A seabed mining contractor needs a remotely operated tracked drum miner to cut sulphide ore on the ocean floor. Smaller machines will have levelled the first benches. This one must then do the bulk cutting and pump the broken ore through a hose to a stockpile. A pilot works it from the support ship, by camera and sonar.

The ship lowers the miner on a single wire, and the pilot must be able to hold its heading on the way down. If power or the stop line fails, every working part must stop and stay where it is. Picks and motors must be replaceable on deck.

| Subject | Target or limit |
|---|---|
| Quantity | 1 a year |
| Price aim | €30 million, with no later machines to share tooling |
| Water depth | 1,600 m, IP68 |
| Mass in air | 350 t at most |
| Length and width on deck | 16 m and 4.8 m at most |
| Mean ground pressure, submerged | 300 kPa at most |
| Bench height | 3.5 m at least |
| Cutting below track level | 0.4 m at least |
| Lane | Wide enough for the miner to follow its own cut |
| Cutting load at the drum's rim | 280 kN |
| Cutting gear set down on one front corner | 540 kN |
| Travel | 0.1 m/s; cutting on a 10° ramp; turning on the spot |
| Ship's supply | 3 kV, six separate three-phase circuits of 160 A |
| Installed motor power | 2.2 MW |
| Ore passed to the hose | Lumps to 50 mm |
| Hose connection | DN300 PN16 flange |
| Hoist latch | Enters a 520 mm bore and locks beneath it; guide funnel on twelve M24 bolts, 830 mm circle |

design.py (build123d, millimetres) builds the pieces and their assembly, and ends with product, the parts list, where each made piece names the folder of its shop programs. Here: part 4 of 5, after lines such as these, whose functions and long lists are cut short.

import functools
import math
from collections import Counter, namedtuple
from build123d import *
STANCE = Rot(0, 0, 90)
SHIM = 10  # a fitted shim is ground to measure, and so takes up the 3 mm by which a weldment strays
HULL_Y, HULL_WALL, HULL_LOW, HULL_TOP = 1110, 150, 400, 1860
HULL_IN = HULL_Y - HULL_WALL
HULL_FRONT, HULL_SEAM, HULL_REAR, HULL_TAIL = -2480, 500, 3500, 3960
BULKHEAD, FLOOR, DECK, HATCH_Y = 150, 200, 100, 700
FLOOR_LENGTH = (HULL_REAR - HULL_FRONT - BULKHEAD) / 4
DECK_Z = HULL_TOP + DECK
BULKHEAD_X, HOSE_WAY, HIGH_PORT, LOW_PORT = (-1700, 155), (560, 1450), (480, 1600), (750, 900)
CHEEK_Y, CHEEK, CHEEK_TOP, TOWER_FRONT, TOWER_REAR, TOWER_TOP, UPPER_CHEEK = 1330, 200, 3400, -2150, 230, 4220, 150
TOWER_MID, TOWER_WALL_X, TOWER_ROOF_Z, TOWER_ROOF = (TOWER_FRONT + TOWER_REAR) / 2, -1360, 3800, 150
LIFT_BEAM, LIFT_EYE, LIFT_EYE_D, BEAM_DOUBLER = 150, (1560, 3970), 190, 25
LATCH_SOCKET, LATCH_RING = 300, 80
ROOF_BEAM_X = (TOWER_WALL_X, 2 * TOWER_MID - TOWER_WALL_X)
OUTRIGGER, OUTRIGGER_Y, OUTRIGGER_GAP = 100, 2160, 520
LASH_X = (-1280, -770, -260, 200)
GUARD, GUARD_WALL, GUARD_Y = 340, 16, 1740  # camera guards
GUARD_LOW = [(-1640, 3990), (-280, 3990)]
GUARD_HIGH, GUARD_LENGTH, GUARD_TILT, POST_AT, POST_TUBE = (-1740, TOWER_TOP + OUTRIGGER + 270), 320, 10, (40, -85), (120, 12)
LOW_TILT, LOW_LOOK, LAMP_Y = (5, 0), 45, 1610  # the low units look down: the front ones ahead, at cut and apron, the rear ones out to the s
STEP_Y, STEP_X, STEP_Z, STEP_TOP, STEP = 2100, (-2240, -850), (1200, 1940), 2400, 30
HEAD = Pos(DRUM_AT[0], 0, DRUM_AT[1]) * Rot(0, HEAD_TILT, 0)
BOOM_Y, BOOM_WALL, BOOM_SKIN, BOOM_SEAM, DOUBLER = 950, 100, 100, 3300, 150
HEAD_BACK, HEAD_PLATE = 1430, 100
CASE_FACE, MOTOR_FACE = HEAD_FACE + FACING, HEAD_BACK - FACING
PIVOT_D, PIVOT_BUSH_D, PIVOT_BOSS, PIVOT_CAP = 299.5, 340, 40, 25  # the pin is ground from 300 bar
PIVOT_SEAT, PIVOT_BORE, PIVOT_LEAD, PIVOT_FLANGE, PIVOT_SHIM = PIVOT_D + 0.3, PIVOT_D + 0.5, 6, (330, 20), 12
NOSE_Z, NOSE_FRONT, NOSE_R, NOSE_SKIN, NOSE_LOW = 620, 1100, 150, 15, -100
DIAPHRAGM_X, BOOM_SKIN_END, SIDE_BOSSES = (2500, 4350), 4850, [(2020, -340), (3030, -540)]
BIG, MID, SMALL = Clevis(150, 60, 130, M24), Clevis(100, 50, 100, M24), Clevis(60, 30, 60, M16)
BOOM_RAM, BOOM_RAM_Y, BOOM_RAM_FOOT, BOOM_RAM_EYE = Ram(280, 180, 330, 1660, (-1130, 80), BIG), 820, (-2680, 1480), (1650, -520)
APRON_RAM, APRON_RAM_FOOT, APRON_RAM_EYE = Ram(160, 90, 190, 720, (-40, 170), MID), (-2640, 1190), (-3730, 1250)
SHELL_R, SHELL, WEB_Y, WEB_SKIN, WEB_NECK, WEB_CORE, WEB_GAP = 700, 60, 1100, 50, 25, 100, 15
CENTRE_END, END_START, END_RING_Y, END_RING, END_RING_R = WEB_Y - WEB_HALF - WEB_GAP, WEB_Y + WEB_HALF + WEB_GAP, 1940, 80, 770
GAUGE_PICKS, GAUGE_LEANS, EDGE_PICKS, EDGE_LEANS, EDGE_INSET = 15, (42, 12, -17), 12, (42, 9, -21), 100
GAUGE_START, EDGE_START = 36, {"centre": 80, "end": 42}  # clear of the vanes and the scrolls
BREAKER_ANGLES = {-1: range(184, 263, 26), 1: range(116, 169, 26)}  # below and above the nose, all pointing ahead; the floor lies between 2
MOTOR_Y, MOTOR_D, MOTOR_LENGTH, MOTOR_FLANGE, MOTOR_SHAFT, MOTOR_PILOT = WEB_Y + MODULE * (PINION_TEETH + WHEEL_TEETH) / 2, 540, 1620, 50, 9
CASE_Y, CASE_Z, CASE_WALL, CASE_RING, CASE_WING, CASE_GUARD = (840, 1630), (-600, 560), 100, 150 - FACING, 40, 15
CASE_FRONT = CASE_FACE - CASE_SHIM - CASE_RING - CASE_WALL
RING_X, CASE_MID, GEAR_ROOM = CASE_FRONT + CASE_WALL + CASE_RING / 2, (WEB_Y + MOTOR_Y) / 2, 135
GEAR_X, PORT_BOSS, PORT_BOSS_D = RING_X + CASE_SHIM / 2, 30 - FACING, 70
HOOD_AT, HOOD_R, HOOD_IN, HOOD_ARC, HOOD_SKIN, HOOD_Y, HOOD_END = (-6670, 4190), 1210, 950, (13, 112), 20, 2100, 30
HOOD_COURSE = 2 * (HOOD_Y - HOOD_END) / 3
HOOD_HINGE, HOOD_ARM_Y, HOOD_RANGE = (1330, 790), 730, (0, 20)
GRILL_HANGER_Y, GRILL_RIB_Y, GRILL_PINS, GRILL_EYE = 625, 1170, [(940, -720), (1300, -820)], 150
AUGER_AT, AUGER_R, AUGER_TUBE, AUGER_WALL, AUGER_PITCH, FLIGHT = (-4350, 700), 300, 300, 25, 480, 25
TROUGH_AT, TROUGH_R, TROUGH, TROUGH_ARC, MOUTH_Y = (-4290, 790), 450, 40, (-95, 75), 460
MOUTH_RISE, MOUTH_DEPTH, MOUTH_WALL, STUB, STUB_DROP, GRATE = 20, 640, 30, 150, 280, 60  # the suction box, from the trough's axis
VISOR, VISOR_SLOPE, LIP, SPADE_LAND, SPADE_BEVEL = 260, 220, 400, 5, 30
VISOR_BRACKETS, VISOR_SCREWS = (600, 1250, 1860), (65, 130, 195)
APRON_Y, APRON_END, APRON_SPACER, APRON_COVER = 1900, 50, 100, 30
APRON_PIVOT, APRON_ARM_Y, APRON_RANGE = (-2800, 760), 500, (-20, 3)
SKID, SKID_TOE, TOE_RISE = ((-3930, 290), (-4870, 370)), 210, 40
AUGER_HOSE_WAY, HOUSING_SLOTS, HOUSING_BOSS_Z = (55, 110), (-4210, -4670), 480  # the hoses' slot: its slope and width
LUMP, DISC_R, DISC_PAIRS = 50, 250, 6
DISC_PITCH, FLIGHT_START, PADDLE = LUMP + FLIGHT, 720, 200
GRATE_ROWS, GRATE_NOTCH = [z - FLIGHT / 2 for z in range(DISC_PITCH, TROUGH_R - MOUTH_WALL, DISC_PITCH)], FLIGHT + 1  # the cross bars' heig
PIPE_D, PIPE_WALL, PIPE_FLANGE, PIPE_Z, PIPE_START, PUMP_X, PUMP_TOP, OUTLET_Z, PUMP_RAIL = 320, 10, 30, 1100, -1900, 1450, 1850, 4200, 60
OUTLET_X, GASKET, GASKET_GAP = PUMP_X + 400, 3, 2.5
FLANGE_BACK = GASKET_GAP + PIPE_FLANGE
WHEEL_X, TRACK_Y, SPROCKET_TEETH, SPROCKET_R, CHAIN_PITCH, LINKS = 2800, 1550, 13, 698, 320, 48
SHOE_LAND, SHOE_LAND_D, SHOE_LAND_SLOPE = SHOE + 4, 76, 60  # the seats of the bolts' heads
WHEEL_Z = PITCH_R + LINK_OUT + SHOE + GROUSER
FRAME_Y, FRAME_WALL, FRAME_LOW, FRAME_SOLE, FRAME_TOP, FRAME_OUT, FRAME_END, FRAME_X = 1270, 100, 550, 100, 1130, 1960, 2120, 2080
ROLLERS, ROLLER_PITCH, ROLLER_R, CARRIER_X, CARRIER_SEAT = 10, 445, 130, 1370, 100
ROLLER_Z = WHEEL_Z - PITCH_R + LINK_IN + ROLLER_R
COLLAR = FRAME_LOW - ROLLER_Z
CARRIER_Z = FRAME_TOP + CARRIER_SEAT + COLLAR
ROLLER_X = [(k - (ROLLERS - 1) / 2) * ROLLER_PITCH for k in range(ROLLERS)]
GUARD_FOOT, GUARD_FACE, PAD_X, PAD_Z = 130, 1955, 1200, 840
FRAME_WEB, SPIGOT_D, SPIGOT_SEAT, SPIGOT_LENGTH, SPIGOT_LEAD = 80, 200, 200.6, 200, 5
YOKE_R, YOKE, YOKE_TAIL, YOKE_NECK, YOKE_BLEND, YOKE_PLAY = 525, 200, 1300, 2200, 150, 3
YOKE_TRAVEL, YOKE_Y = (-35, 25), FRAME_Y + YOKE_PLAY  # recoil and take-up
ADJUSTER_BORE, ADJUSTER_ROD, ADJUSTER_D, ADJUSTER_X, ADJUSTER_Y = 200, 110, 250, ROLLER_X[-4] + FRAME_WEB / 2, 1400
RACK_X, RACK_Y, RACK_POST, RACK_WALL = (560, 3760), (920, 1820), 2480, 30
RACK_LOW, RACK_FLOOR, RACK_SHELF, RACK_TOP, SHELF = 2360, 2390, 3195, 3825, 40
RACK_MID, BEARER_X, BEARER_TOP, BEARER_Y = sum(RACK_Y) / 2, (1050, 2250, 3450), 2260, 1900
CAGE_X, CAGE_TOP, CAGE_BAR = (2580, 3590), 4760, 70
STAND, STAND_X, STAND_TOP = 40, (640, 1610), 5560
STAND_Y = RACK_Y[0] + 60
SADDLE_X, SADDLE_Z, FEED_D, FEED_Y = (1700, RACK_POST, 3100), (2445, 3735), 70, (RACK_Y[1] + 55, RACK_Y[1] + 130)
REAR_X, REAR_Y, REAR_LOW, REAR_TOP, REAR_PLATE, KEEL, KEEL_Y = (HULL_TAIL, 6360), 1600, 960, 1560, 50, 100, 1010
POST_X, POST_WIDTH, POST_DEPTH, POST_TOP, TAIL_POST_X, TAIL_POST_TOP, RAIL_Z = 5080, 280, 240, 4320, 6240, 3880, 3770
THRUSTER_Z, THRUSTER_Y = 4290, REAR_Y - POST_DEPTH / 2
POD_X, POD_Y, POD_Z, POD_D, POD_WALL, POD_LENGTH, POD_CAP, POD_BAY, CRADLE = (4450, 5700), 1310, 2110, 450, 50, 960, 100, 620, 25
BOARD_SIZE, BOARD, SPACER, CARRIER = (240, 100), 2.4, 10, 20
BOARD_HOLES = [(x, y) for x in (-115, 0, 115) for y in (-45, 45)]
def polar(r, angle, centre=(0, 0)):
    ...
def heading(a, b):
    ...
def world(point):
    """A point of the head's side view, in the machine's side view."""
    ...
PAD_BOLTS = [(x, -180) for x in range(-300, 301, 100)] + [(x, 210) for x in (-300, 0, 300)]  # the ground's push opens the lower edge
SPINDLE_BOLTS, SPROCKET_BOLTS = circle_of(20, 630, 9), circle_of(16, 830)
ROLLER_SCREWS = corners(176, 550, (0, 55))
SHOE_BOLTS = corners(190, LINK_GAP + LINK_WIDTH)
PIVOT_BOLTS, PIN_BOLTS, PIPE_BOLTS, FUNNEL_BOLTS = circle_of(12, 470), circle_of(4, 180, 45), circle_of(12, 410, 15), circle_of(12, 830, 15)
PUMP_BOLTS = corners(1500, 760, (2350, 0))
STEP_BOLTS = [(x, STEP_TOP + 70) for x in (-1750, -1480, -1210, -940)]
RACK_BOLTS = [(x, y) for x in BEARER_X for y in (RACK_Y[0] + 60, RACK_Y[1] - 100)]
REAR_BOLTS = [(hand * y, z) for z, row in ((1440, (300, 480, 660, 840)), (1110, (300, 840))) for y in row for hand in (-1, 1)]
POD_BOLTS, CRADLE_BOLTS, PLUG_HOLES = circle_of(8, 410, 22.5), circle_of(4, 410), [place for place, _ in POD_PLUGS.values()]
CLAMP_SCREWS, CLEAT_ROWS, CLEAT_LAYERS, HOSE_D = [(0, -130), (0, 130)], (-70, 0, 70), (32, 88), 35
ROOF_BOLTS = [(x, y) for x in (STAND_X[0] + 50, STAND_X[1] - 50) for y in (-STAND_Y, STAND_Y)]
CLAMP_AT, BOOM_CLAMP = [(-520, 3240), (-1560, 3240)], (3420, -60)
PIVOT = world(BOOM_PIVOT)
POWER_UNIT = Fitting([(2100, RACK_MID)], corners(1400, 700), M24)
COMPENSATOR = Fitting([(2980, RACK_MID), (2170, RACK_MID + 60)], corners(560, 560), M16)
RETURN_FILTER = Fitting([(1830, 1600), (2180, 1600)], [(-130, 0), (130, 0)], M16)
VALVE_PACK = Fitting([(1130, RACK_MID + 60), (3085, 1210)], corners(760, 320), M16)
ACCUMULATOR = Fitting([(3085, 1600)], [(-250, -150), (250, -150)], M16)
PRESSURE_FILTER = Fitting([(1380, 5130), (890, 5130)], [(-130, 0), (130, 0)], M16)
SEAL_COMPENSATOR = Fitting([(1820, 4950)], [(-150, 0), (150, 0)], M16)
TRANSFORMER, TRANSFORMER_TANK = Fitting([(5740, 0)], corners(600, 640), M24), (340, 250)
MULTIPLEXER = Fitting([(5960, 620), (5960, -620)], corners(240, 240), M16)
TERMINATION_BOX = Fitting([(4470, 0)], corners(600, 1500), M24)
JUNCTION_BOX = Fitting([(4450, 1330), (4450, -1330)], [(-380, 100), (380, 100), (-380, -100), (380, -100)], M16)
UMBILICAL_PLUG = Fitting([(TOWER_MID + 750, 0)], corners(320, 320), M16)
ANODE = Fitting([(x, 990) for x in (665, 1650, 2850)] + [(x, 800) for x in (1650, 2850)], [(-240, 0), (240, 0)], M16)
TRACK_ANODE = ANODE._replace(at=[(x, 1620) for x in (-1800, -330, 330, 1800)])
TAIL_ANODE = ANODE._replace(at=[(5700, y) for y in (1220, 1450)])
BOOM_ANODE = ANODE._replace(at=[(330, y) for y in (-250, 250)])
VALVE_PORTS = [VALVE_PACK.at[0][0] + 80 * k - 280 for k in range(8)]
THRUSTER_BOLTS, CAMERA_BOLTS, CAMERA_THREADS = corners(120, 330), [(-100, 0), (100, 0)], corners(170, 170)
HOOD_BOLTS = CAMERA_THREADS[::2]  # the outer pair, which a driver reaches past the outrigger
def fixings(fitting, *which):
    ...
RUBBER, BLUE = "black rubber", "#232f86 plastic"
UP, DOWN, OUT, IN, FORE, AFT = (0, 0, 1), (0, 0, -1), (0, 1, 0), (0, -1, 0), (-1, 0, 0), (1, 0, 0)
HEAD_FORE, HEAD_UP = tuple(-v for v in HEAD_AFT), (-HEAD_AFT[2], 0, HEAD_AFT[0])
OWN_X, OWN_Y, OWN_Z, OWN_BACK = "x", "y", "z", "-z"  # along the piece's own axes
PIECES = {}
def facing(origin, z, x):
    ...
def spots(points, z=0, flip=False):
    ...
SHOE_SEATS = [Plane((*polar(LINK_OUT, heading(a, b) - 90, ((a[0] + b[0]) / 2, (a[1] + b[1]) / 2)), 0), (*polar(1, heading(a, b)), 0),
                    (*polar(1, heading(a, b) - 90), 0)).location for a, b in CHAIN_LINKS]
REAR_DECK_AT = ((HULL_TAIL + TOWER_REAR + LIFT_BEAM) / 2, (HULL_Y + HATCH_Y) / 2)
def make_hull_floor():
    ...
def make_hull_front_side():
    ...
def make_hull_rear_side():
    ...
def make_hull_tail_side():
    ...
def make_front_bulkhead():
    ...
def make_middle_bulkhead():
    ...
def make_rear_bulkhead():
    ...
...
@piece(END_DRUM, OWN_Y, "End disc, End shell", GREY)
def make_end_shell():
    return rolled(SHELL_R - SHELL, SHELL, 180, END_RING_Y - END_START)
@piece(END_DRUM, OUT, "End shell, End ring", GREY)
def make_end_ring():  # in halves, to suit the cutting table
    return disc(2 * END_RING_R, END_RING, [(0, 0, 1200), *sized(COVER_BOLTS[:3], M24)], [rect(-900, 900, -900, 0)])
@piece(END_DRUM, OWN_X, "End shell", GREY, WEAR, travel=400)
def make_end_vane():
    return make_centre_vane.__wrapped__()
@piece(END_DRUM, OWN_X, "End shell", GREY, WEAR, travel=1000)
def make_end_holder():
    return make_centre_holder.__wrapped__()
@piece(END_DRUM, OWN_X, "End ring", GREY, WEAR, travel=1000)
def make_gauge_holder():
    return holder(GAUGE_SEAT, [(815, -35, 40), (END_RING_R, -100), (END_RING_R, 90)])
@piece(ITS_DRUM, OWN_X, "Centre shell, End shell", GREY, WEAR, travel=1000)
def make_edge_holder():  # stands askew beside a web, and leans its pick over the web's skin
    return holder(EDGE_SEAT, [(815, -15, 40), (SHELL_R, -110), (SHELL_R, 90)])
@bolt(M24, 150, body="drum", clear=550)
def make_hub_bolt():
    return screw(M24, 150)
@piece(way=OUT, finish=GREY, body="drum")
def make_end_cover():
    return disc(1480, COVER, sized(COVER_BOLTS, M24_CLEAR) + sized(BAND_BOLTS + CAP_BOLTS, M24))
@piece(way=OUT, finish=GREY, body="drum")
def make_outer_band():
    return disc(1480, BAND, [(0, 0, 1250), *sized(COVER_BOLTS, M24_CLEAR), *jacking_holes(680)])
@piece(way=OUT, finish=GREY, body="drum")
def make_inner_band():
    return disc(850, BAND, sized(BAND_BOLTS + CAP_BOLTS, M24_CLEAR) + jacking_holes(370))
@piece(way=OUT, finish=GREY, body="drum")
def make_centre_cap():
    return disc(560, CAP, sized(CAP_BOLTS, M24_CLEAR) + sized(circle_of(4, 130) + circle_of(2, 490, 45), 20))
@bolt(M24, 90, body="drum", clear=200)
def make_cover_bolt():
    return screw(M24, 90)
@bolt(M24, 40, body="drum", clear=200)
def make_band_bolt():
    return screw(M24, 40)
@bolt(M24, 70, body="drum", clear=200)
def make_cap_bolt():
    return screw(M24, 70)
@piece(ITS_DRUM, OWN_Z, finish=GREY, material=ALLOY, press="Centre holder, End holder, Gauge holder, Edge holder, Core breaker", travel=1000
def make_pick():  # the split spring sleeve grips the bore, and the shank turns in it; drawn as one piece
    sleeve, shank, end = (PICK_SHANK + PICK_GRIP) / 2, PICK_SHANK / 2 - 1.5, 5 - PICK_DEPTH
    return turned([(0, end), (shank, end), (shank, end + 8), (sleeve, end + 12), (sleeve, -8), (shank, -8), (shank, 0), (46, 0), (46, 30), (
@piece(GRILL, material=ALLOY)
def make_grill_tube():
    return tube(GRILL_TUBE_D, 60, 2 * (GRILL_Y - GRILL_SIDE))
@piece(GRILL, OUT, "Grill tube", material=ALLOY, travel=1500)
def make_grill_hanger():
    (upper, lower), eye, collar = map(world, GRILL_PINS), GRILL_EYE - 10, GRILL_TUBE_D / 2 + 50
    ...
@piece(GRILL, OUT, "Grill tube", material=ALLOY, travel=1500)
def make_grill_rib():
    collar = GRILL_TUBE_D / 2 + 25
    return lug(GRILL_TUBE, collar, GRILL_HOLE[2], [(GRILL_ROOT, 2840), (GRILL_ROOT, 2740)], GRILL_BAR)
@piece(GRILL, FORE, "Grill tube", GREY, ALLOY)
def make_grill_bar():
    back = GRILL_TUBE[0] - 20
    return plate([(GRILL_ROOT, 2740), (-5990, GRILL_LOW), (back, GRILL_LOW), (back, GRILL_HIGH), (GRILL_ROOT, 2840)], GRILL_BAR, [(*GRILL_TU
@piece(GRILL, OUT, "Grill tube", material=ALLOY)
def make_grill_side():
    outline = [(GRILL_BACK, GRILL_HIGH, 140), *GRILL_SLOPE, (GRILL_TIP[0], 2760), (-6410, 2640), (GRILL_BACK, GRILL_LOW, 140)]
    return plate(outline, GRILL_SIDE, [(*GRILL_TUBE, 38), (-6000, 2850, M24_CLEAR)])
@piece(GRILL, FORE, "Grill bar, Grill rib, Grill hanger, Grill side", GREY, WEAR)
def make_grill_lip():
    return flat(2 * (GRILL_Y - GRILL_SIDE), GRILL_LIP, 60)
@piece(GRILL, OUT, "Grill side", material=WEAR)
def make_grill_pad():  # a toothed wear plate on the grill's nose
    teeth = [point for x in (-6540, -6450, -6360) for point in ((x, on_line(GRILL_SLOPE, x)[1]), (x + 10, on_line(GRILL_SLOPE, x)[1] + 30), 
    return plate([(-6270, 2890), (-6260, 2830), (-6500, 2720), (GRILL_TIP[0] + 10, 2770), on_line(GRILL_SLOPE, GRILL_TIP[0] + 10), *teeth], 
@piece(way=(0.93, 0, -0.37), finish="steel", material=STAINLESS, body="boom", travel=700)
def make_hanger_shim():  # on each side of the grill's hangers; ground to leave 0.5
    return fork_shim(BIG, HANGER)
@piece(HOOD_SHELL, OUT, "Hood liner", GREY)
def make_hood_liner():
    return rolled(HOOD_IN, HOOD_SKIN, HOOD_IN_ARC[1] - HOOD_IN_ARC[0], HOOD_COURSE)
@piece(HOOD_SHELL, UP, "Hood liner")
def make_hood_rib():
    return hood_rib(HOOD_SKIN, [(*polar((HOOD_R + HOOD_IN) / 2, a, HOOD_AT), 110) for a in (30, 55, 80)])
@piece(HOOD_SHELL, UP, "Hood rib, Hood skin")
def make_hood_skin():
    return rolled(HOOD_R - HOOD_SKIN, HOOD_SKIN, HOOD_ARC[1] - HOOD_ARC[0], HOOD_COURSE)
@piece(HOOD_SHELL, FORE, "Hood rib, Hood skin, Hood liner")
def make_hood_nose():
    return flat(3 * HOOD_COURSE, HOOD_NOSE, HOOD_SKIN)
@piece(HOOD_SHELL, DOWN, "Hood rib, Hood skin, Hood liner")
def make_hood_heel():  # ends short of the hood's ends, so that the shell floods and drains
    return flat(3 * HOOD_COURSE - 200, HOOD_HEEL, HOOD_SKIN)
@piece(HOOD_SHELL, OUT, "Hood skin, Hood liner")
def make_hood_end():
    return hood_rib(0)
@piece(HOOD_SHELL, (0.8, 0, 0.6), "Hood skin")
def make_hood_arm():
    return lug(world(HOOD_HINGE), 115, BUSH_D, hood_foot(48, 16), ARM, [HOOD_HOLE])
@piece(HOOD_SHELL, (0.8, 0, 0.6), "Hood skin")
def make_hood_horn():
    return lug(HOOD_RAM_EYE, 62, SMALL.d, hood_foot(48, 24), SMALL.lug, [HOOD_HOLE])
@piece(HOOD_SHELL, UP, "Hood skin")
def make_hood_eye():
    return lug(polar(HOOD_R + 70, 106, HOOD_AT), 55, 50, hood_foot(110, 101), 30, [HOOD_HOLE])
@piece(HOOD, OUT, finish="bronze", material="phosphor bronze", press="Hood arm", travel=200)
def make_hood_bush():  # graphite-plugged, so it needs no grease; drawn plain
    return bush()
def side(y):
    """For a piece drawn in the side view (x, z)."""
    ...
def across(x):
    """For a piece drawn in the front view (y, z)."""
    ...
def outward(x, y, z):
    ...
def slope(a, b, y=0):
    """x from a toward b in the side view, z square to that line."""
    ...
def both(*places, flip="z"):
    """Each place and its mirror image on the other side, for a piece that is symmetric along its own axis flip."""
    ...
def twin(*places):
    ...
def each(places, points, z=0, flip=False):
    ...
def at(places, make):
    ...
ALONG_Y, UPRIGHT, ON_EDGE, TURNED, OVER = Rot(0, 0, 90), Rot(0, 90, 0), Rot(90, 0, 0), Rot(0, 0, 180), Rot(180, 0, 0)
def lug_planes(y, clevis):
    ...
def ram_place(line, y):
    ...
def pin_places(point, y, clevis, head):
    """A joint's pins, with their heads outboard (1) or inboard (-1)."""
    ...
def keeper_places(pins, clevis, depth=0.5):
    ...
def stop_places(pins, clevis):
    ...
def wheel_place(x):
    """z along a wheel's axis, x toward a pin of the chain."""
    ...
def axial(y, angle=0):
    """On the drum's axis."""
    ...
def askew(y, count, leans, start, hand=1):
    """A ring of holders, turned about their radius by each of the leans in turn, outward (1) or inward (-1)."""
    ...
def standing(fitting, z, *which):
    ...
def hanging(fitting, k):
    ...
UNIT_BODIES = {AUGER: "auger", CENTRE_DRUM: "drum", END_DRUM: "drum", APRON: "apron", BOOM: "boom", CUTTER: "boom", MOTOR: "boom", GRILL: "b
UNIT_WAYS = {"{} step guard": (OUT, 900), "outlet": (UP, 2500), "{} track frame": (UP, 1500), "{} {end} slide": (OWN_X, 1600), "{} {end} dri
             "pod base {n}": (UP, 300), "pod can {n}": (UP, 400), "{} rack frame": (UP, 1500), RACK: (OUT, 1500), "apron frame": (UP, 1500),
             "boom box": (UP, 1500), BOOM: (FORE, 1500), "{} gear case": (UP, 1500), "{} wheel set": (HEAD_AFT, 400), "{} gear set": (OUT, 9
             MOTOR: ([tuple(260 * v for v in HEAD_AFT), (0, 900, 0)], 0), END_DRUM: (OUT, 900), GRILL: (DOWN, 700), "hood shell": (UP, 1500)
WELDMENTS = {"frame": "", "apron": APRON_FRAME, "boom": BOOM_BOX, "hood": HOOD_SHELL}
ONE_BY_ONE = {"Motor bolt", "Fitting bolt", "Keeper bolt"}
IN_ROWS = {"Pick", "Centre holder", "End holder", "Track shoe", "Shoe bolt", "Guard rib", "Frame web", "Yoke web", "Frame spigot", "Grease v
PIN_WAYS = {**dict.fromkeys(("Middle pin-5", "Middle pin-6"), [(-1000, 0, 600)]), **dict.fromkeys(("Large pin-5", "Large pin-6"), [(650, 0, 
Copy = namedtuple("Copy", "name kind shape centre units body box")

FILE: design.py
def stood(vector, hand=1):
    """A point or direction in the machine's axes, mirrored to the side given, in the product's axes."""
    x, y, z = vector
    return [round(v, 6) + 0 for v in (STANCE * Pos(x, y * hand, z)).position]

def named(shapes, hosts):
    """Each copy with its name, its kind, the sub-assemblies that it is in, and its body."""
    count, copies = Counter(), []
    for shape in shapes:
        kind, box = shape.label, shape.bounding_box(optimal=False)
        count[kind] += 1
        record, name, centre = PIECES[kind], f"{kind}-{count[kind]}", (STANCE.inverse() * Pos(box.center())).position
        words = dict(side="left" if centre.Y < -1 else "right", end="front" if centre.X < 0 else "rear", copy=name.lower())
        words["n"] = f"{words['side']} {1 + (centre.X > POST_X)}"
        drum = GEAR_SET if abs(abs(centre.Y) - WEB_Y) < 1 else CENTRE_DRUM if abs(centre.Y) < WEB_Y else END_DRUM
        path = {ITS_DRUM: drum, ITS_SEAT: TRACK if abs(centre.Y) > FRAME_Y and centre.X < WHEEL_X else ""}.get(record.unit, record.unit)
        body = record.body or next((b for unit, b in UNIT_BODIES.items() if path.startswith(unit)), "frame")
        if body == "{host}":
            body = min(hosts, key=lambda host: (host[0].position - centre).length)[1]
        if path == ITS_WELDMENT:
            path = WELDMENTS[body]
        units = [(unit, unit.format(words["side"], **words)) for unit in path.split("/") if unit]
        copies.append(Copy(name, kind, shape, centre, units, body.format(**words), box))
    return copies


def seams(copies):
    """The welds (flux-cored arc) and press fits: each copy to those of the pieces named in its record that it touches."""

    def near(a, b, how):
        return all(p < q + 2 and r < s + 2 for p, q, r, s in zip(a.box.min, b.box.max, b.box.min, a.box.max)) and (how == "press" or a.shape.distance_to(b.shape) < 0.3)

    def corner_only(a, b):
        return sum(min(q, s) - max(p, r) < 1 for p, q, r, s in zip(a.box.min, a.box.max, b.box.min, b.box.max)) > 1

    return [[a.name, b.name, how] for k, a in enumerate(copies) for kind, how in PIECES[a.kind].joins for b in copies[:k] if b.kind == kind and not corner_only(a, b) and near(a, b, how)]


def arrival(way, travel, copies, then=()):
    if way == "wound":
        return {"in_place": way}
    hand = -1 if sum(copy.centre.Y for copy in copies) < -len(copies) else 1
    if isinstance(way, list):
        return {"path": [stood(move, hand) for move in way]}
    own = Plane(copies[0].shape.location)
    way = {OWN_X: own.x_dir, OWN_Y: own.y_dir, OWN_Z: own.z_dir, OWN_BACK: -own.z_dir}.get(way) or Vector(stood(way, hand)).normalized()
    travel = travel or round(sum(abs(v) * size for v, size in zip(way, copies[0].box.size)) + 300)
    if then:
        return {"path": [[round(v * travel, 4) + 0 for v in way], *[stood(move, hand) for move in then]]}
    return {"from": [round(v, 6) + 0 for v in way], "travel": travel}


def fitting_order(copies, depth=0):
    """The steps follow the assembly's list. A sub-assembly is built aside and put on whole; a row of bolts, picks or ribs goes in together."""
    steps, built, rows = [], set(), {}
    for before, copy in zip([None, *copies], copies):
        record = PIECES[copy.kind]
        if not before or before.kind != copy.kind:
            rows = {}
        if len(copy.units) > depth:
            unit, group = copy.units[depth]
            if group not in built:
                built.add(group)
                members = [c for c in copies if c.units[depth:depth + 1] == [(unit, group)]]
                steps += [{"group": group, "steps": fitting_order(members, depth + 1)}, {"put": ["@" + group], **arrival(*UNIT_WAYS[unit], members)}]
        elif record.mate:
            mate = record.mate + copy.name[len(copy.kind):]
            next(step for step in steps if mate in step.get("put", ()))["put"].append(copy.name)
        else:
            way = arrival(record.way, record.travel, [copy], PIN_WAYS.get(copy.name, record.then))
            row = (str(way), round(copy.centre.Y)) if copy.kind.endswith(("bolt", "screw")) and copy.kind not in ONE_BY_ONE else copy.name
            if copy.kind in IN_ROWS:
                row = str(way)
            if row not in rows:
                rows[row] = {"put": [], **way}
                steps.append(rows[row])
            rows[row]["put"].append(copy.name)
    return steps


def hinge(name, on, moves, point, axis=OUT, **more):
    return {"name": name, "type": "hinge", "on": on, "moves": moves, "at": stood(point), "axis": stood(axis), **more}


def spot(point, y=0):
    return [point[0], y, point[1]]


def in_head(x, y, z):
    return list((HEAD * Pos(x, y, z)).position)


def port(place, point, way):
    """A point of a placed piece, with a heading."""
    return tuple((place * Pos(*point)).position), tuple((Location((0, 0, 0), place.orientation) * Pos(*way)).position)


def cable(d, finish, *route, hands=(-1, 1), shift=(0, 0, 0)):
    """One cable on each side. A name in the route sets the body; a point without a heading follows its neighbours."""
    body, stops = "frame", []
    for item in route:
        if isinstance(item, str):
            body = item
        else:
            point, way = item if len(item) == 2 else (item, None)
            stops.append((body, Vector(point) + Vector(shift), way))
    points = [point for _, point, _ in stops]
    ways = [Vector(way) if way else (points[k + 1] - point).normalized() + (point - points[k - 1]).normalized() for k, (_, point, way) in enumerate(stops)]
    return [{"d": d, "finish": finish, "through": [[body.format("left" if hand < 0 else "right"), stood(point, hand), stood(way.normalized(), hand)]
                                                   for (body, point, _), way in zip(stops, ways)]} for hand in hands]


def hose(*route, **more):
    return cable(HOSE_D, RUBBER, *route, **more)


def over_pivot(row, layer):
    """Round the tower's rear, through the cleats on the cheek, in a bight beside the pivot, and through the boom's cleat."""
    up, out = CLEAT_ROWS[row], CLEAT_LAYERS[layer]
    y, z = CHEEK_Y + out, CLAMP_AT[0][1] + up
    return [((630, y - 540, z), FORE), ((420, y - 280, z), OUT), ((220, y, z), FORE), *[((x + end, y, z), FORE) for x, _ in CLAMP_AT for end in (45, -45)], ((-1950, y + 40, z + 110), FORE),
            (-2260 - up / 4, y + 50, z - 20), ((-2540, y - 10, z - 190), FORE), (-2830 + up / 4, y - 195, z + 60), "boom", *[(in_head(BOOM_CLAMP[0] + end, BOOM_Y + out, BOOM_CLAMP[1] + up), HEAD_FORE) for end in (45, -45)]]


def through_hull(k, outlet):
    """The k-th line of a side, down the hatch and forward through the bulkheads, to its place in a port of the front one."""
    across, up = 50 * (k % 4 - 1.5), 50 * (k // 4 - 1)
    y, z, x = HOSE_WAY[0] + across, HOSE_WAY[1] + up, VALVE_PORTS[k % 8]
    return [((x, y, 2700), DOWN), ((x, y, z + 350), DOWN), *[((x, y, z), FORE) for x in (VALVE_PORTS[0] - 350, BULKHEAD_X[1], BULKHEAD_X[0] - BULKHEAD / 2)],
            *[((x, *outlet), FORE) for x in (HULL_FRONT + BULKHEAD, HULL_FRONT)]]


if __name__ == "__main__":
    floor_top = HULL_LOW + FLOOR
    lift_beams = (TOWER_FRONT - LIFT_BEAM / 2, TOWER_REAR + LIFT_BEAM / 2)
    guards = twin(Pos(GUARD_HIGH[0], GUARD_Y, GUARD_HIGH[1]) * Rot(0, -GUARD_TILT, 0))
    camera_hoods = both(*[Pos(x, GUARD_Y, z) * Rot(0, -tilt, 0) * Pos(0, 0, GUARD / 2) * OVER for (x, z), tilt in zip(GUARD_LOW, LOW_TILT)], flip="x")
    high_cameras = [p * Pos(0, 0, GUARD_WALL - GUARD / 2) for p in guards]
    low_cameras = twin(camera_hoods[1] * Pos(0, 0, GUARD_WALL), camera_hoods[3] * Pos(0, 0, GUARD_WALL) * ALONG_Y)
    cheek_cleats, boom_cleats = twin(*[outward(x, CHEEK_Y, z) for x, z in CLAMP_AT]), twin(HEAD * outward(BOOM_CLAMP[0], BOOM_Y, BOOM_CLAMP[1]))
    run, drop = polar(1, heading(*STEP_SLOPE))
    step_slope = facing((0, *STEP_SLOPE[0]), (0, -drop, run), AFT) * Pos(0, 0, STEP / 2)
    pump_axis = Pos(PUMP_X, 0, PIPE_Z) * UPRIGHT
    frame_mid = (FRAME_Y + FRAME_OUT) / 2
    rollers = twin(*[facing((x, TRACK_Y, ROLLER_Z), IN, UP) for x in ROLLER_X], *[facing((x, TRACK_Y, CARRIER_Z), IN, DOWN) for x in (-CARRIER_X, CARRIER_X)])
    ends = (TURNED, Pos())
    adjusters = twin(*[Pos(0, ADJUSTER_Y, 0) * turn * facing((ADJUSTER_X, 0, PAD_Z), AFT, UP) for turn in ends])
    spindles = twin(*[outward(x, YOKE_Y, WHEEL_Z) for x in (-WHEEL_X, WHEEL_X)])
    hubs = twin(*[wheel_place(x) * Pos(0, 0, YOKE_Y) for x in (-WHEEL_X, WHEEL_X)])
    chains = [side(-TRACK_Y), side(TRACK_Y)]
    shoes = [chain * seat for chain in chains for seat in SHOE_SEATS]
    rear_mid, post_y = (REAR_LOW + REAR_TOP) / 2, REAR_Y - POST_DEPTH / 2
    rear_soles, rear_floors = (both(Pos(0, 0, z)) for z in (REAR_LOW + REAR_PLATE / 2, REAR_TOP - REAR_PLATE / 2))
    thrusters = twin(facing((TAIL_POST_X, THRUSTER_Y, TAIL_POST_TOP + 25), UP, OUT))
    pods = [Pos(x, y, POD_Z) for x in POD_X for y in (-POD_Y, POD_Y)]
    carriers = [pod * side(0) for pod in pods]
    boards = [carrier * Pos(0, BOARD_Z, CARRIER / 2 + SPACER) for carrier in carriers]
    cage_mid, cage_bar_z = sum(CAGE_X) / 2, CAGE_TOP - 15 - CAGE_BAR / 2
    cage_x, cage_y = (CAGE_X[0] + CAGE_BAR / 2, CAGE_X[1] - CAGE_BAR / 2), [RACK_MID + hand * (CAGE_WIDTH - CAGE_BAR) / 2 for hand in (-1, 1)]
    power_units = twin(*standing(POWER_UNIT, RACK_FLOOR))
    compensators = twin(*standing(COMPENSATOR, RACK_SHELF, 0), *standing(COMPENSATOR, RACK_TOP, 1))
    return_filters = twin(*standing(RETURN_FILTER, RACK_SHELF))
    valve_packs = twin(*standing(VALVE_PACK, RACK_SHELF, 0), *standing(VALVE_PACK, RACK_TOP, 1))
    anodes = both(*standing(ANODE, DECK_Z), *standing(TAIL_ANODE, REAR_LOW + REAR_PLATE), flip="y")
    track_anodes = twin(*standing(TRACK_ANODE, FRAME_TOP))
    accumulators = both(*standing(ACCUMULATOR, RACK_TOP), flip="x")
    fittings = [(compensators, COMPENSATOR), (return_filters, RETURN_FILTER), (valve_packs, VALVE_PACK), (accumulators, ACCUMULATOR),
                (hanging(PRESSURE_FILTER, 0) + hanging(PRESSURE_FILTER, 1), PRESSURE_FILTER), (hanging(SEAL_COMPENSATOR, 0)[1:], SEAL_COMPENSATOR)]

    def auger(y, angle=0):
        return side(y) * Pos(*AUGER_AT) * Rot(0, 0, angle)

    def trough(y, angle):
        return side(y) * Pos(*TROUGH_AT) * Rot(0, 0, angle)

    def strip(start, angle, width, thick, y=0):
        """For a flat that lies across the machine, with one edge of a face at start."""
        return slope(start, polar(1, angle, start), y) * Pos(width / 2, 0, thick / 2) * ALONG_Y

    def hood_courses(angle):
        return [side(k * HOOD_COURSE) * Pos(*HOOD_AT) * Rot(0, 0, angle) for k in (0, -1, 1)]

    def boom_skins(line, count, hand):
        return [HEAD * slope(*line) * Pos(k * math.dist(*line) / count, 0, hand * BOOM_SKIN / 2) for k in range(count)]

    def on_shaft(x, y=WEB_Y):
        return twin(HEAD * across(x) * Pos(y, 0))

    def drum_bolts(y, points):
        return twin(*each([axial(y)], points, flip=True))

    mouth = facing(spot(TROUGH_AT), (-MOUTH_AFT[2], 0, MOUTH_AFT[0]), MOUTH_AFT)  # x up the chute, z square to it
    visors = both(strip(TROUGH_EDGE, VISOR_SLOPE, VISOR, -25, VISOR_MID))
    visor_brackets = both(*[side(y) * Pos(*TROUGH_EDGE) * Rot(0, 0, VISOR_SLOPE) for y in VISOR_BRACKETS])
    auger_motor_y = APRON_Y + APRON_END + SHIM
    auger_motors = twin(outward(AUGER_AT[0], auger_motor_y, AUGER_AT[1]))
    housing_y = APRON_Y + APRON_END + APRON_SPACER
    case_fronts = both(HEAD * across(CASE_FRONT + CASE_WALL / 2))
    reducers = twin(HEAD * outward(0, WEB_Y, 0))
    motors = twin(HEAD * facing((MOTOR_FACE, MOTOR_Y, 0), FORE, UP))
    centre_holders, end_holders = (both(*[axial(y, a) for y, a in lacing(section)]) for section in ("centre", "end"))
    gauge_holders = askew(END_RING_Y + END_RING / 2, GAUGE_PICKS, GAUGE_LEANS, GAUGE_START)
    edge_holders = askew(CENTRE_END - EDGE_INSET, EDGE_PICKS, EDGE_LEANS, EDGE_START["centre"]) + askew(END_START + EDGE_INSET, EDGE_PICKS, EDGE_LEANS, EDGE_START["end"], -1)
    breakers = both(*[axial(WEB_Y, a) * (Pos() if way > 0 else OVER) for way, angles in BREAKER_ANGLES.items() for a in angles])
    picks = [p * pick_place(seat) for holders, seat in ((centre_holders + end_holders + breakers, PICK_SEAT), (gauge_holders, GAUGE_SEAT), (edge_holders, EDGE_SEAT)) for p in holders]
    fill_ports, drain_ports = (twin(HEAD * across(RING_X) * place * Pos(0, 0, PORT_BOSS)) for place, _ in OIL_PORTS)
    boom_anodes = [skin * Pos(x, y, BOOM_SKIN / 2) for skin in boom_skins(TOP_RUN, 3, -1) for x, y in BOOM_ANODE.at]
    pivot_ends = twin(outward(PIVOT[0], PIVOT_LENGTH / 2, PIVOT[1]))
    boom_rams, apron_rams, hood_rams = twin(ram_place(BOOM_RAM_LINE, BOOM_RAM_Y)), twin(ram_place(APRON_RAM_LINE, APRON_ARM_Y)), [ram_place(HOOD_RAM_LINE, 0)]
    apron_pins = [(p, body) for point, body in ((APRON_PIVOT, "frame"), (APRON_RAM_FOOT, "frame"), (APRON_RAM_EYE, "apron")) for p in pin_places(point, APRON_ARM_Y, MID, -1)]
    boom_pins = [(p, body) for point, body, head in zip(BOOM_RAM_LINE, ("frame", "boom"), (-1, 1)) for p in pin_places(point, BOOM_RAM_Y, BIG, head)]
    grill_pins = [(p, "boom") for point in GRILL_PINS for p in pin_places(world(point), GRILL_HANGER_Y, BIG, -1)]
    head_pins = [(p, "boom") for p in pin_places(world(HOOD_HINGE), HOOD_ARM_Y, MID, 1)]
    hood_pins = [(p, body) for point, body in zip(HOOD_RAM_LINE, ("boom", "hood")) for p in pin_places(point, 0, SMALL, -1)]
    middle_pins, large_pins, small_pins = ([p for p, _ in pins] for pins in (apron_pins + head_pins, boom_pins + grill_pins, hood_pins))

    assembly = Compound(children=[
        *at([Pos(HULL_FRONT + BULKHEAD + k * FLOOR_LENGTH, 0, HULL_LOW + FLOOR / 2) for k in range(4)], make_hull_floor),  # Hull floor
        *at(both(side(HULL_Y - HULL_WALL / 2)), make_hull_front_side),  # Hull front side
        *at(both(side(HULL_Y - HULL_WALL / 2)), make_hull_rear_side),  # Hull rear side
        *at(both(side(HULL_Y - HULL_WALL / 2)), make_hull_tail_side),  # Hull tail side
        *at([across(HULL_FRONT + BULKHEAD / 2)], make_front_bulkhead),  # Front bulkhead
        *at([across(x) for x in BULKHEAD_X], make_middle_bulkhead),  # Middle bulkhead
        *at([across(HULL_TAIL - BULKHEAD / 2)], make_rear_bulkhead),  # Rear bulkhead
        *at([slope(*TAIL_RUN) * Pos(400, 0, DECK / 2) * ALONG_Y], make_hull_tail_floor),  # Hull tail floor
        *at(both(Pos(PUMP_BOLTS[1][0] + 750, PUMP_BOLTS[1][1], floor_top + PUMP_RAIL / 2)), make_pump_rail),  # Pump rail
        *at([across((PIPE_START + PUMP_X - FLANGE_BACK) / 2) * Pos(0, PIPE_Z)], make_suction_pipe),  # Suction pipe
        *at([pump_axis * Pos(0, 0, PIPE_FLANGE / 2 - FLANGE_BACK)], make_suction_flange),  # Suction flange
        *at(both(Pos(0, 0, HULL_TOP + DECK / 2)), make_front_deck),  # Front deck
        *at(both(Pos(*REAR_DECK_AT, HULL_TOP + DECK / 2)), make_rear_deck),  # Rear deck
        *at(both(*lug_planes(BOOM_RAM_Y, BIG)), make_ram_foot_lug),  # Ram foot lug
        *at(both(*lug_planes(APRON_ARM_Y, MID)), make_apron_lug),  # Apron lug
        *at(stop_places(large_pins[:2], BIG) + stop_places(middle_pins[:4], MID), make_pin_stop),  # Pin stop
        *at(both(side(CHEEK_Y - CHEEK / 2)), make_cheek),  # Cheek
        *at([across(TOWER_WALL_X), across(TOWER_REAR - BULKHEAD / 2)], make_tower_wall),  # Tower wall
        *at(both(side(CHEEK_Y + PIVOT_BOSS / 2) * Pos(*PIVOT)), make_pivot_boss),  # Pivot boss
        *at(both(*[across(x) for x in LASH_X]), make_lashing_lug),  # Lashing lug
        *at(both(Pos(-330, CHEEK_Y + 75, DECK_Z + 130)), make_cheek_step),  # Cheek step
        *at(both(side(CHEEK_Y - 30)), make_nose_bracket),  # Nose bracket
        *at(both(side(CHEEK_Y - UPPER_CHEEK / 2)), make_upper_cheek),  # Upper cheek
        *at([across(x) for x in ROOF_BEAM_X], make_roof_beam),  # Roof beam
        *at([Pos(TOWER_MID, 0, TOWER_ROOF_Z - TOWER_ROOF / 2) * turn for turn in (Pos(), TURNED)], make_tower_roof),  # Tower roof
        *at([Pos(TOWER_MID, 0, TOWER_ROOF_Z + LATCH_SOCKET / 2)], make_latch_socket),  # Latch socket
        *at([Pos(TOWER_MID, 0, TOWER_ROOF_Z + LATCH_SOCKET + LATCH_RING / 2)], make_latch_ring),  # Latch ring
        *at(both(*[across(x) for x in lift_beams]), make_lift_beam),  # Lift beam
        *at(both(*[across(x + hand * (LIFT_BEAM + BEAM_DOUBLER) / 2) for x, hand in zip(lift_beams, (-1, 1))]), make_beam_doubler),  # Beam doubler
        *at(twin(*[facing((x + hand * (LIFT_BEAM / 2 + 25 + BEAM_DOUBLER * (hand == outer)), *LIFT_EYE), (hand, 0, 0), OUT) for x, outer in zip(lift_beams, (-1, 1)) for hand in (-1, 1)]), make_eye_boss),  # Eye boss
        *at(both(*[across(TOWER_MID + hand * OUTRIGGER_GAP / 2) for hand in (-1, 1)]), make_outrigger_gusset),  # Outrigger gusset
        *at(both(*[Pos(x, (CHEEK_Y + GUARD_Y - GUARD / 2) / 2, z) * ALONG_Y for x, z in GUARD_LOW]), make_camera_arm),  # Camera arm
        *at(camera_hoods, make_camera_hood),  # Camera hood
        *at(both(Pos(TOWER_MID, 0, TOWER_TOP + OUTRIGGER / 2)), make_outrigger),  # Outrigger
        *at(twin(Pos(GUARD_HIGH[0] + POST_AT[0], GUARD_Y + POST_AT[1], TOWER_TOP + OUTRIGGER)), make_camera_post),  # Camera post
        *at(guards, make_camera_guard),  # Camera guard
        *at(both(across(lift_beams[0])), make_lamp_frame),  # Lamp frame
        *at(both(Pos(0, 0, 4612.5)), make_lamp_roof),  # Lamp roof
        *at(both(*[Pos(x, (BEARER_Y + HATCH_Y) / 2, (DECK_Z + BEARER_TOP) / 2) * ALONG_Y for x in BEARER_X]), make_rack_bearer),  # Rack bearer
        *at(both(Pos(BEARER_X[1], BEARER_Y + 50, BEARER_TOP - 80)), make_rack_fender),  # Rack fender
        *at(both(*[Pos(x, RACK_MID, (BEARER_TOP + RACK_LOW) / 2) * ALONG_Y for x in BEARER_X]), make_rack_rail),  # Rack rail
        *at(both(*[Pos(0, 0, FRAME_LOW + FRAME_SOLE / 2) * Rot(0, a, 0) for a in (0, 180)]), make_frame_sole),  # Frame sole
        *at(both(*[Pos(0, FRAME_Y - FRAME_WALL / 2, 0) * turn * side(0) for turn in ends]), make_frame_back),  # Frame back
        *at(both(*[Pos(0, (HULL_Y + FRAME_Y - FRAME_WALL) / 2, 0) * turn * side(0) * Pos(PAD_X, PAD_Z) for turn in ends]), make_frame_pad),  # Frame pad

        *at(twin(*[outward(x, FRAME_Y - FRAME_WALL - SPIGOT_LENGTH, PAD_Z) for x in (-PAD_X, PAD_X)]), make_frame_spigot),  # Frame spigot
        *at(both(across(ROLLER_X[3]), across(ROLLER_X[-4])), make_frame_web),  # Frame web
        *at(both(*[across(x) for x in ROLLER_X[:3] + ROLLER_X[-3:]]), make_yoke_web),  # Yoke web
        *at(both(Pos(0, frame_mid, FRAME_TOP - FRAME_SOLE / 2)), make_frame_top),  # Frame top
        *at(both(Pos(-90, FRAME_OUT + 20, 810) * ON_EDGE), make_frame_cover),  # Frame cover
        *at(both(side(FRAME_OUT + 70)), make_cover_pad),  # Cover pad
        *at(both(Pos(-2305, FRAME_OUT + 90, 1040) * UPRIGHT), make_cover_edge),  # Cover edge
        *at(both(*[Pos(x, TRACK_Y, FRAME_TOP + CARRIER_SEAT / 2) for x in (-CARRIER_X, CARRIER_X)]), make_carrier_seat),  # Carrier seat
        *at(both(*[side(FRAME_OUT + 20) * Pos(x, 0) for x in (-CARRIER_X, CARRIER_X)]), make_carrier_guard),  # Carrier guard
        *at(both(*[Pos(x, FRAME_OUT + 45, 1550) * ON_EDGE for x in (-CARRIER_X, CARRIER_X)]), make_carrier_flap),  # Carrier flap
        *at(both(*[Pos(0, GUARD_FACE - 15, 0) * turn * side(0) for turn in (Pos(), TURNED)]), make_roller_guard),  # Roller guard
        *at(both(Pos(0, GUARD_FACE + 27.5, GUARD_FOOT + 10)), make_guard_toe),  # Guard toe
        *at(both(*[across(x + ROLLER_PITCH / 2) * Pos(GUARD_FACE, GUARD_FOOT) for x in ROLLER_X[:-1]]), make_guard_rib),  # Guard rib
        *at(track_anodes, make_anode),  # Anode
        *at(each(track_anodes, ANODE.holes, 20), make_anode_bolt),  # Anode bolt
        *at(rollers, make_roller_axle),  # Roller axle
        *at(rollers, make_roller_shell),  # Roller shell
        *at([p * Pos(COLLAR - 60, x, -y) * Rot(0, -90, 0) for p in rollers for x, y in ROLLER_SCREWS], make_roller_screw),  # Roller screw
        *at(both(*[Pos(0, YOKE_Y + YOKE / 2, 0) * turn * side(0) for turn in ends]), make_yoke_slide),  # Yoke slide
        *at(both(*[Pos(0, YOKE_Y - FRAME_WALL / 2, 0) * turn * side(0) for turn in ends]), make_drive_plate),  # Drive plate
        *at(adjusters, make_adjuster_barrel),  # Adjuster barrel
        *at(adjusters, make_adjuster_rod),  # Adjuster rod
        *at([p * seat * Pos(0, 0, FRAME_SOLE) for p in adjusters for seat in ADJUSTER_SEATS], make_adjuster_bolt),  # Adjuster bolt
        *at([p * GREASE_SEAT for p in adjusters], make_grease_valve),  # Grease valve
        *at(spindles, make_drive_spindle),  # Drive spindle
        *at(hubs, make_drive_hub),  # Drive hub
        *at([p * Pos(0, 0, SPROCKET_SEAT + SPROCKET / 2) for p in hubs], make_sprocket),  # Sprocket
        *at(each(hubs, SPROCKET_BOLTS, SPROCKET_SEAT + SPROCKET), make_sprocket_bolt),  # Sprocket bolt
        *at(each(spindles, SPINDLE_BOLTS, -FRAME_WALL, True), make_spindle_bolt),  # Spindle bolt
        *at(chains, make_track_chain),  # Track chain
        *at(shoes, make_track_shoe),  # Track shoe
        *at(each(shoes, SHOE_BOLTS, SHOE_LAND), make_shoe_bolt),  # Shoe bolt
        *at(twin(*each([side(HULL_IN) * Pos(x, PAD_Z) for x in (-PAD_X, PAD_X)], PAD_BOLTS)), make_pad_bolt),  # Pad bolt
        *at(rear_soles, make_rear_sole),  # Rear sole
        *at(rear_soles, make_tail_sole),  # Tail sole
        *at([across(REAR_X[0] + REAR_PLATE / 2) * Pos(0, rear_mid)], make_rear_flange),  # Rear flange
        *at(both(Pos(sum(REAR_X) / 2, KEEL_Y, rear_mid) * ON_EDGE), make_rear_keel),  # Rear keel
        *at(both(*[across(x) * Pos((REAR_Y + KEEL_Y + KEEL / 2) / 2, rear_mid) for x in (POST_X - 160, POST_X + 120, TAIL_POST_X - 40)]), make_rear_web),  # Rear web
        *at([across(REAR_X[1] - REAR_PLATE / 2) * Pos(0, rear_mid)], make_tail_plate),  # Tail plate
        *at(rear_floors, make_rear_floor),  # Rear floor
        *at(rear_floors, make_tail_floor),  # Tail floor
        *at(both(side(REAR_Y - 15) * Pos(POST_X, 0)), make_post_face),  # Post face
        *at(both(*[Pos(POST_X + hand * (POST_WIDTH - 30) / 2, post_y - 15, (REAR_TOP + POST_TOP) / 2) * UPRIGHT for hand in (-1, 1)]), make_post_side),  # Post side
        *at(both(Pos(POST_X, post_y, POST_TOP + 15)), make_post_cap),  # Post cap
        *at([Pos(POST_X, 0, POST_TOP + 190) * ALONG_Y], make_gantry_beam),  # Gantry beam
        *at(both(across(POST_X) * Pos(1250, POST_TOP + 350)), make_gantry_eye),  # Gantry eye
        *at(both(Pos(TAIL_POST_X, post_y, (REAR_TOP + TAIL_POST_TOP) / 2) * UPRIGHT), make_tail_post),  # Tail post
        *at([p * Pos(0, 0, -12.5) for p in thrusters], make_thruster_seat),  # Thruster seat
        *at(both(*[Pos(x + hand * (POD_BAY / 2 + 40), POD_Y, (REAR_TOP + RAIL_Z - 50) / 2) * UPRIGHT for x in POD_X for hand in (-1, 1)]), make_pod_upright),  # Pod upright
        *at([p * Pos(0, 0, -CRADLE / 2) for p in pods], make_pod_cradle),  # Pod cradle
        *at(both(Pos(sum(REAR_X) / 2, POD_Y, RAIL_Z)), make_pod_rail),  # Pod rail
        *at([Pos(TAIL_POST_X, 0, RAIL_Z - 210) * ALONG_Y], make_tail_rail),  # Tail rail
        *at(each([across(HULL_TAIL - BULKHEAD)], REAR_BOLTS, flip=True), make_rear_bolt),  # Rear bolt
        *at([Pos()], make_pump_casing),  # Pump casing
        *at([pump_axis], make_pump_impeller),  # Pump impeller
        *at(spots(PUMP_BOLTS, floor_top + PUMP_RAIL + 50), make_pump_bolt),  # Pump bolt
        *at([pump_axis * Pos(0, 0, -GASKET_GAP / 2), Pos(OUTLET_X, 0, PUMP_TOP + GASKET_GAP / 2)], make_flange_gasket),  # Flange gasket
        *at([Pos(OUTLET_X, 0, (PUMP_TOP + GASKET_GAP + OUTLET_Z) / 2)], make_outlet_pipe),  # Outlet pipe
        *at([Pos(OUTLET_X, 0, z - PIPE_FLANGE / 2) for z in (PUMP_TOP + FLANGE_BACK, OUTLET_Z)], make_outlet_flange),  # Outlet flange
        *at([p * Pos(0, 0, FLANGE_BACK) for p in PUMP_THREADS], make_flange_bolt),  # Flange bolt
        *at(standing(TRANSFORMER, REAR_TOP), make_transformer),  # Transformer
        *at(standing(TERMINATION_BOX, REAR_TOP), make_termination_box),  # Termination box
        *at(spots(fixings(TRANSFORMER) + fixings(TERMINATION_BOX), REAR_TOP + 40), make_foot_bolt),  # Foot bolt
        *at(standing(JUNCTION_BOX, REAR_LOW + REAR_PLATE), make_junction_box),  # Junction box
        *at(standing(UMBILICAL_PLUG, TOWER_ROOF_Z), make_umbilical_plug),  # Umbilical plug
        *at(standing(MULTIPLEXER, REAR_TOP), make_multiplexer),  # Multiplexer
        *at(anodes, make_anode),  # Anode
        *at(each(anodes, ANODE.holes, 20), make_anode_bolt),  # Anode bolt
        *at(spots(fixings(JUNCTION_BOX), REAR_LOW + REAR_PLATE + 20) + spots(fixings(UMBILICAL_PLUG), TOWER_ROOF_Z + 20) + spots(fixings(MULTIPLEXER), REAR_TOP + 20), make_box_bolt),  # Box bolt
        *at(thrusters, make_thruster_duct),  # Thruster duct
        *at([p * Pos(0, 0, THRUSTER_HEIGHT) * UPRIGHT for p in thrusters], make_propeller),  # Propeller
        *at(each(thrusters, THRUSTER_BOLTS, -25, True), make_thruster_bolt),  # Thruster bolt
        *at([p * Pos(0, 0, POD_CAP / 2) for p in pods], make_pod_cap),  # Pod cap
        *at(carriers, make_board_carrier),  # Board carrier
        *at(each(boards, BOARD_HOLES, -SPACER / 2), make_board_spacer),  # Board spacer
        *at(boards, make_valve_driver_board),  # Valve driver board
        *at(each(boards, BOARD_HOLES, BOARD), make_board_screw),  # Board screw
        *at(each(pods, PLUG_HOLES, flip=True), make_pod_connector),  # Pod connector
        *at([p * Pos(0, 0, POD_CAP - POD_GROOVE[2] / 2) for p in pods], make_pod_seal),  # Pod seal
        *at([p * Pos(0, 0, POD_CAP + POD_LENGTH / 2) for p in pods], make_pod_tube),  # Pod tube
        *at([p * Pos(0, 0, 1.5 * POD_CAP + POD_LENGTH) for p in pods], make_pod_lid),  # Pod lid
        *at([p * Pos(0, 0, 2 * POD_CAP + POD_LENGTH) * across(0) for p in pods], make_pod_eye),  # Pod eye
        *at(each(pods, POD_BOLTS, flip=True), make_pod_bolt),  # Pod bolt
        *at(each(pods, CRADLE_BOLTS, -CRADLE, True), make_cradle_bolt),  # Cradle bolt
        *at(both(Pos(RACK_CENTRE, RACK_MID, (RACK_LOW + RACK_FLOOR) / 2)), make_rack_floor),  # Rack floor
        *at(both(side(RACK_Y[1] - RACK_WALL / 2)), make_rack_front_face),  # Rack front face
        *at(both(side(RACK_Y[1] - RACK_WALL / 2)), make_rack_rear_face),  # Rack rear face
        *at(both(across(RACK_X[0] + RACK_WALL / 2), across(RACK_X[1] - RACK_WALL / 2)), make_rack_end),  # Rack end
        *at(both(Pos(RACK_CENTRE, RACK_MID - RACK_WALL / 2, RACK_SHELF - SHELF / 2)), make_rack_shelf),  # Rack shelf
        *at(both(Pos(RACK_CENTRE, RACK_MID, RACK_TOP - SHELF / 2)), make_rack_roof),  # Rack roof
        *at(both(*[across(x) * Pos(0, z) for x in SADDLE_X for z in SADDLE_Z]), make_feed_saddle),  # Feed saddle
        *at(both(*[Pos(x, y, (RACK_TOP + CAGE_TOP - 15) / 2) * UPRIGHT for x in cage_x for y in cage_y]), make_cage_post),  # Cage post
        *at(both(*[Pos(cage_mid, y, cage_bar_z) for y in cage_y]), make_cage_rail),  # Cage rail
        *at(both(*[Pos(x, RACK_MID, cage_bar_z) * ALONG_Y for x in cage_x]), make_cage_tie),  # Cage tie
        *at(both(Pos(0, RACK_MID, CAGE_TOP - 7.5)), make_cage_roof),  # Cage roof
        *at(both(side(STAND_Y)), make_filter_stand),  # Filter stand
        *at([side(STAND_Y)], make_compensator_bracket),  # Compensator bracket
        *at(power_units, make_power_unit),  # Power unit
        *at(each(power_units, POWER_UNIT.holes, 40), make_power_unit_bolt),  # Power unit bolt
        *at(compensators, make_compensator),  # Compensator
        *at(return_filters, make_return_filter),  # Return filter
        *at(valve_packs, make_valve_pack),  # Valve pack
        *at(accumulators, make_accumulator),  # Accumulator
        *at(hanging(PRESSURE_FILTER, 0), make_long_filter),  # Long filter
        *at(hanging(PRESSURE_FILTER, 1), make_short_filter),  # Short filter
        *at(hanging(SEAL_COMPENSATOR, 0)[1:], make_seal_compensator),  # Seal compensator
        *at([p for places, fitting in fittings for p in each(places, fitting.holes, 20)], make_fitting_bolt),  # Fitting bolt
        *at(twin(*spots(RACK_BOLTS[1::2], RACK_FLOOR)), make_rack_bolt),  # Rack bolt
        *at(twin(*spots(RACK_BOLTS[::2], RACK_FLOOR)), make_inner_rack_bolt),  # Inner rack bolt
        *at([Pos(0, 0, STAND_TOP + 10)], make_stand_roof),  # Stand roof
        *at(spots(ROOF_BOLTS, STAND_TOP + 20), make_roof_bolt),  # Roof bolt
        *at(high_cameras, make_camera),  # Camera
        *at(low_cameras, make_low_camera),  # Low camera
        *at(each(guards, CAMERA_BOLTS, -GUARD / 2, True) + each(camera_hoods, HOOD_BOLTS, flip=True), make_camera_bolt),  # Camera bolt
        *at(both(side(CHEEK_Y + STEP / 2)), make_step_flange),  # Step flange
        *at(both(step_slope), make_step_slope),  # Step slope
        *at(both(side(STEP_Y - STEP / 2)), make_step_face),  # Step face
        *at(both(*[step_slope * Pos(x, 380, STEP / 2) * across(0) for x in (-1750, -1280)]), make_step_eye),  # Step eye
        *at(twin(*[outward(x, CHEEK_Y + STEP, z) for x, z in STEP_BOLTS]), make_step_bolt),  # Step bolt
        *at([HEAD * across(HEAD_BACK - HEAD_PLATE / 2)], make_left_head_plate),  # Left head plate
        *at([HEAD * across(HEAD_BACK - HEAD_PLATE / 2)], make_right_head_plate),  # Right head plate
        *at(both(HEAD * side(BOOM_Y - BOOM_WALL / 2)), make_boom_front_side),  # Boom front side
        *at(both(HEAD * side(BOOM_Y - BOOM_WALL / 2)), make_boom_rear_side),  # Boom rear side
        *at([HEAD * across(DIAPHRAGM_X[0])], make_front_diaphragm),  # Front diaphragm
        *at([HEAD * across(DIAPHRAGM_X[1])], make_rear_diaphragm),  # Rear diaphragm
        *at(boom_skins(BELLY_RUNS[0], 2, 1), make_boom_front_belly),  # Boom front belly
        *at(boom_skins(BELLY_RUNS[1], 2, 1), make_boom_rear_belly),  # Boom rear belly
        *at(boom_skins(TOP_RUN, 3, -1), make_boom_top),  # Boom top
        *at(both(HEAD * side(BOOM_Y + DOUBLER / 2)), make_pivot_doubler),  # Pivot doubler
        *at(both(*[HEAD * p for p in lug_planes(BOOM_RAM_Y, BIG)]), make_ram_eye_lug),  # Ram eye lug
        *at(both(HEAD * lug_planes(GRILL_HANGER_Y, BIG)[0]), make_nose_strut),  # Nose strut
        *at(both(*[HEAD * p for p in lug_planes(GRILL_HANGER_Y, BIG)]), make_nose_rib),  # Nose rib
        *at([HEAD * side(0) * Pos(NOSE_FRONT + NOSE_R, NOSE_Z - NOSE_R) * ALONG_Y], make_nose_skin),  # Nose skin
        *at(both(*[HEAD * p for p in lug_planes(HOOD_ARM_Y, MID)]), make_hood_hinge_lug),  # Hood hinge lug
        *at([HEAD * p for p in lug_planes(0, SMALL)], make_hood_ram_lug),  # Hood ram lug
        *at(stop_places(large_pins[2:], BIG) + stop_places(middle_pins[-2:], MID) + stop_places(small_pins[:1], SMALL), make_pin_stop),  # Pin stop
        *at(twin(*[HEAD * slope(*TOP_RUN) * Pos(x, 450, 15) for x in (900, 1700, 2500)], *[HEAD * outward(x, BOOM_Y + 15, z) for x, z in SIDE_BOSSES]), make_lifting_boss),  # Lifting boss
        *at(twin(outward(PIVOT[0], BOOM_Y + DOUBLER, PIVOT[1])), make_pivot_bush),  # Pivot bush
        *at(both(outward(PIVOT[0], SHIM_Y, PIVOT[1])), make_pivot_shim),  # Pivot shim
        *at([outward(PIVOT[0], 0, PIVOT[1])], make_pivot_pin),  # Pivot pin
        *at([p * Pos(0, 0, PIVOT_FLANGE[1] / 2) for p in pivot_ends], make_pivot_flange),  # Pivot flange
        *at(each(pivot_ends, PIN_BOLTS, PIVOT_FLANGE[1]), make_pin_bolt),  # Pin bolt
        *at(twin(outward(PIVOT[0], CHEEK_Y + PIVOT_BOSS + PIVOT_CAP / 2, PIVOT[1])), make_pivot_cap),  # Pivot cap
        *at(each(twin(outward(PIVOT[0], CHEEK_Y + PIVOT_BOSS + PIVOT_CAP, PIVOT[1])), PIVOT_BOLTS), make_pivot_bolt),  # Pivot bolt
        *at(boom_anodes, make_anode),  # Anode
        *at(each(boom_anodes, ANODE.holes, 20), make_anode_bolt),  # Anode bolt
        *at(boom_rams, make_boom_ram_barrel),  # Boom ram barrel
        *at(boom_rams, make_boom_ram_rod),  # Boom ram rod
        *at(large_pins[:4], make_large_pin),  # Large pin
        *at(keeper_places(large_pins[:4], BIG), make_large_keeper),  # Large keeper
        *at(keeper_places(large_pins[:4], BIG, 1), make_keeper_bolt),  # Keeper bolt
        *at([trough(0, TROUGH_ARC[0])], make_mouth_floor),  # Mouth floor
        *at(both(trough((APRON_Y + MOUTH_Y) / 2, TROUGH_ARC[0])), make_trough),  # Trough
        *at([trough(0, MOUTH_ARC[1])], make_mouth_roof),  # Mouth roof

        *at([strip(polar(TROUGH_R, TROUGH_ARC[0], TROUGH_AT), TROUGH_ARC[0] - 90, LIP, TROUGH)], make_spade),  # Spade
        *at(both(side(APRON_ARM_Y)), make_apron_arm),  # Apron arm
        *at([side(0), *both(side(1250), side(APRON_Y - 25))], make_trough_rib),  # Trough rib
        *at([mouth * Pos(MOUTH_DEPTH / 2, 0, -TROUGH_R - TROUGH / 2) * ALONG_Y], make_mouth_chute),  # Mouth chute
        *at([mouth * Pos((MOUTH_DEPTH + TROUGH_R) / 2, 0, -MOUTH_WALL / 2) * ALONG_Y], make_mouth_lid),  # Mouth lid
        *at(both(*[mouth * Pos(TROUGH_R + GRATE / 2, 0, -(TROUGH_R + MOUTH_WALL) / 2) * side((k + 0.5) * DISC_PITCH) * ALONG_Y for k in range(DISC_PAIRS)]), make_grate_bar),  # Grate bar
        *at([mouth * Pos(TROUGH_R + GRATE / 2, 0, z - TROUGH_R) * Rot(0, 0, -90) for z in GRATE_ROWS], make_grate_cross_bar),  # Grate cross bar
        *at([mouth * across(MOUTH_DEPTH + MOUTH_WALL / 2)], make_mouth_plate),  # Mouth plate
        *at([mouth * across(MOUTH_DEPTH + MOUTH_WALL + STUB / 2) * Pos(0, -STUB_DROP)], make_mouth_stub),  # Mouth stub
        *at(both(*lug_planes(APRON_ARM_Y, MID)), make_apron_ram_lug),  # Apron ram lug
        *at(stop_places(middle_pins[4:6], MID), make_pin_stop),  # Pin stop
        *at(both(side(APRON_Y + APRON_END / 2)), make_apron_end),  # Apron end
        *at(both(side(housing_y - APRON_SPACER / 2)), make_motor_housing),  # Motor housing
        *at(twin(slope(HOUSING[-1], HOUSING[-2], housing_y - APRON_SPACER / 2) * Pos(HOUSING_BOSS_Z - HOUSING[-1][1], 0, 15)), make_housing_boss),  # Housing boss
        *at(both(slope(*SKID, APRON_Y + 100) * Pos(math.dist(*SKID) / 2, 0, 15)), make_skid),  # Skid
        *at(both(*[slope(*line, APRON_Y + 100) * Pos(SKID_TOE / 2, 0, 15) for line in ((SKID_HEEL, SKID[0]), (SKID[1], SKID_TIP))]), make_skid_toe),  # Skid toe
        *at([side(0), *both(side(APRON_ARM_Y))], make_apron_horn),  # Apron horn
        *at(both(strip(TROUGH_EDGE, VISOR_SLOPE, VISOR + 60, -25, APRON_ARM_Y / 2)), make_mouth_visor),  # Mouth visor
        *at(visor_brackets, make_visor_bracket),  # Visor bracket
        *at([auger(0)], make_auger_tube),  # Auger tube
        *at([auger(0), *both(*[auger(DISC_PITCH * (k + 1)) for k in range(DISC_PAIRS)])], make_sizing_disc),  # Sizing disc
        *at(both(*[auger(FLIGHT_START + k * AUGER_PITCH / 2, 180 * k) * Rot(-FLIGHT_TILT, 0, 0) for k in range(5)]), make_auger_flight),  # Auger flight
        *at(both(*[auger(DISC_PAIRS * DISC_PITCH + FLIGHT / 2, a) * Rot(-90, 0, 0) for a in (0, 180)]), make_auger_paddle),  # Auger paddle
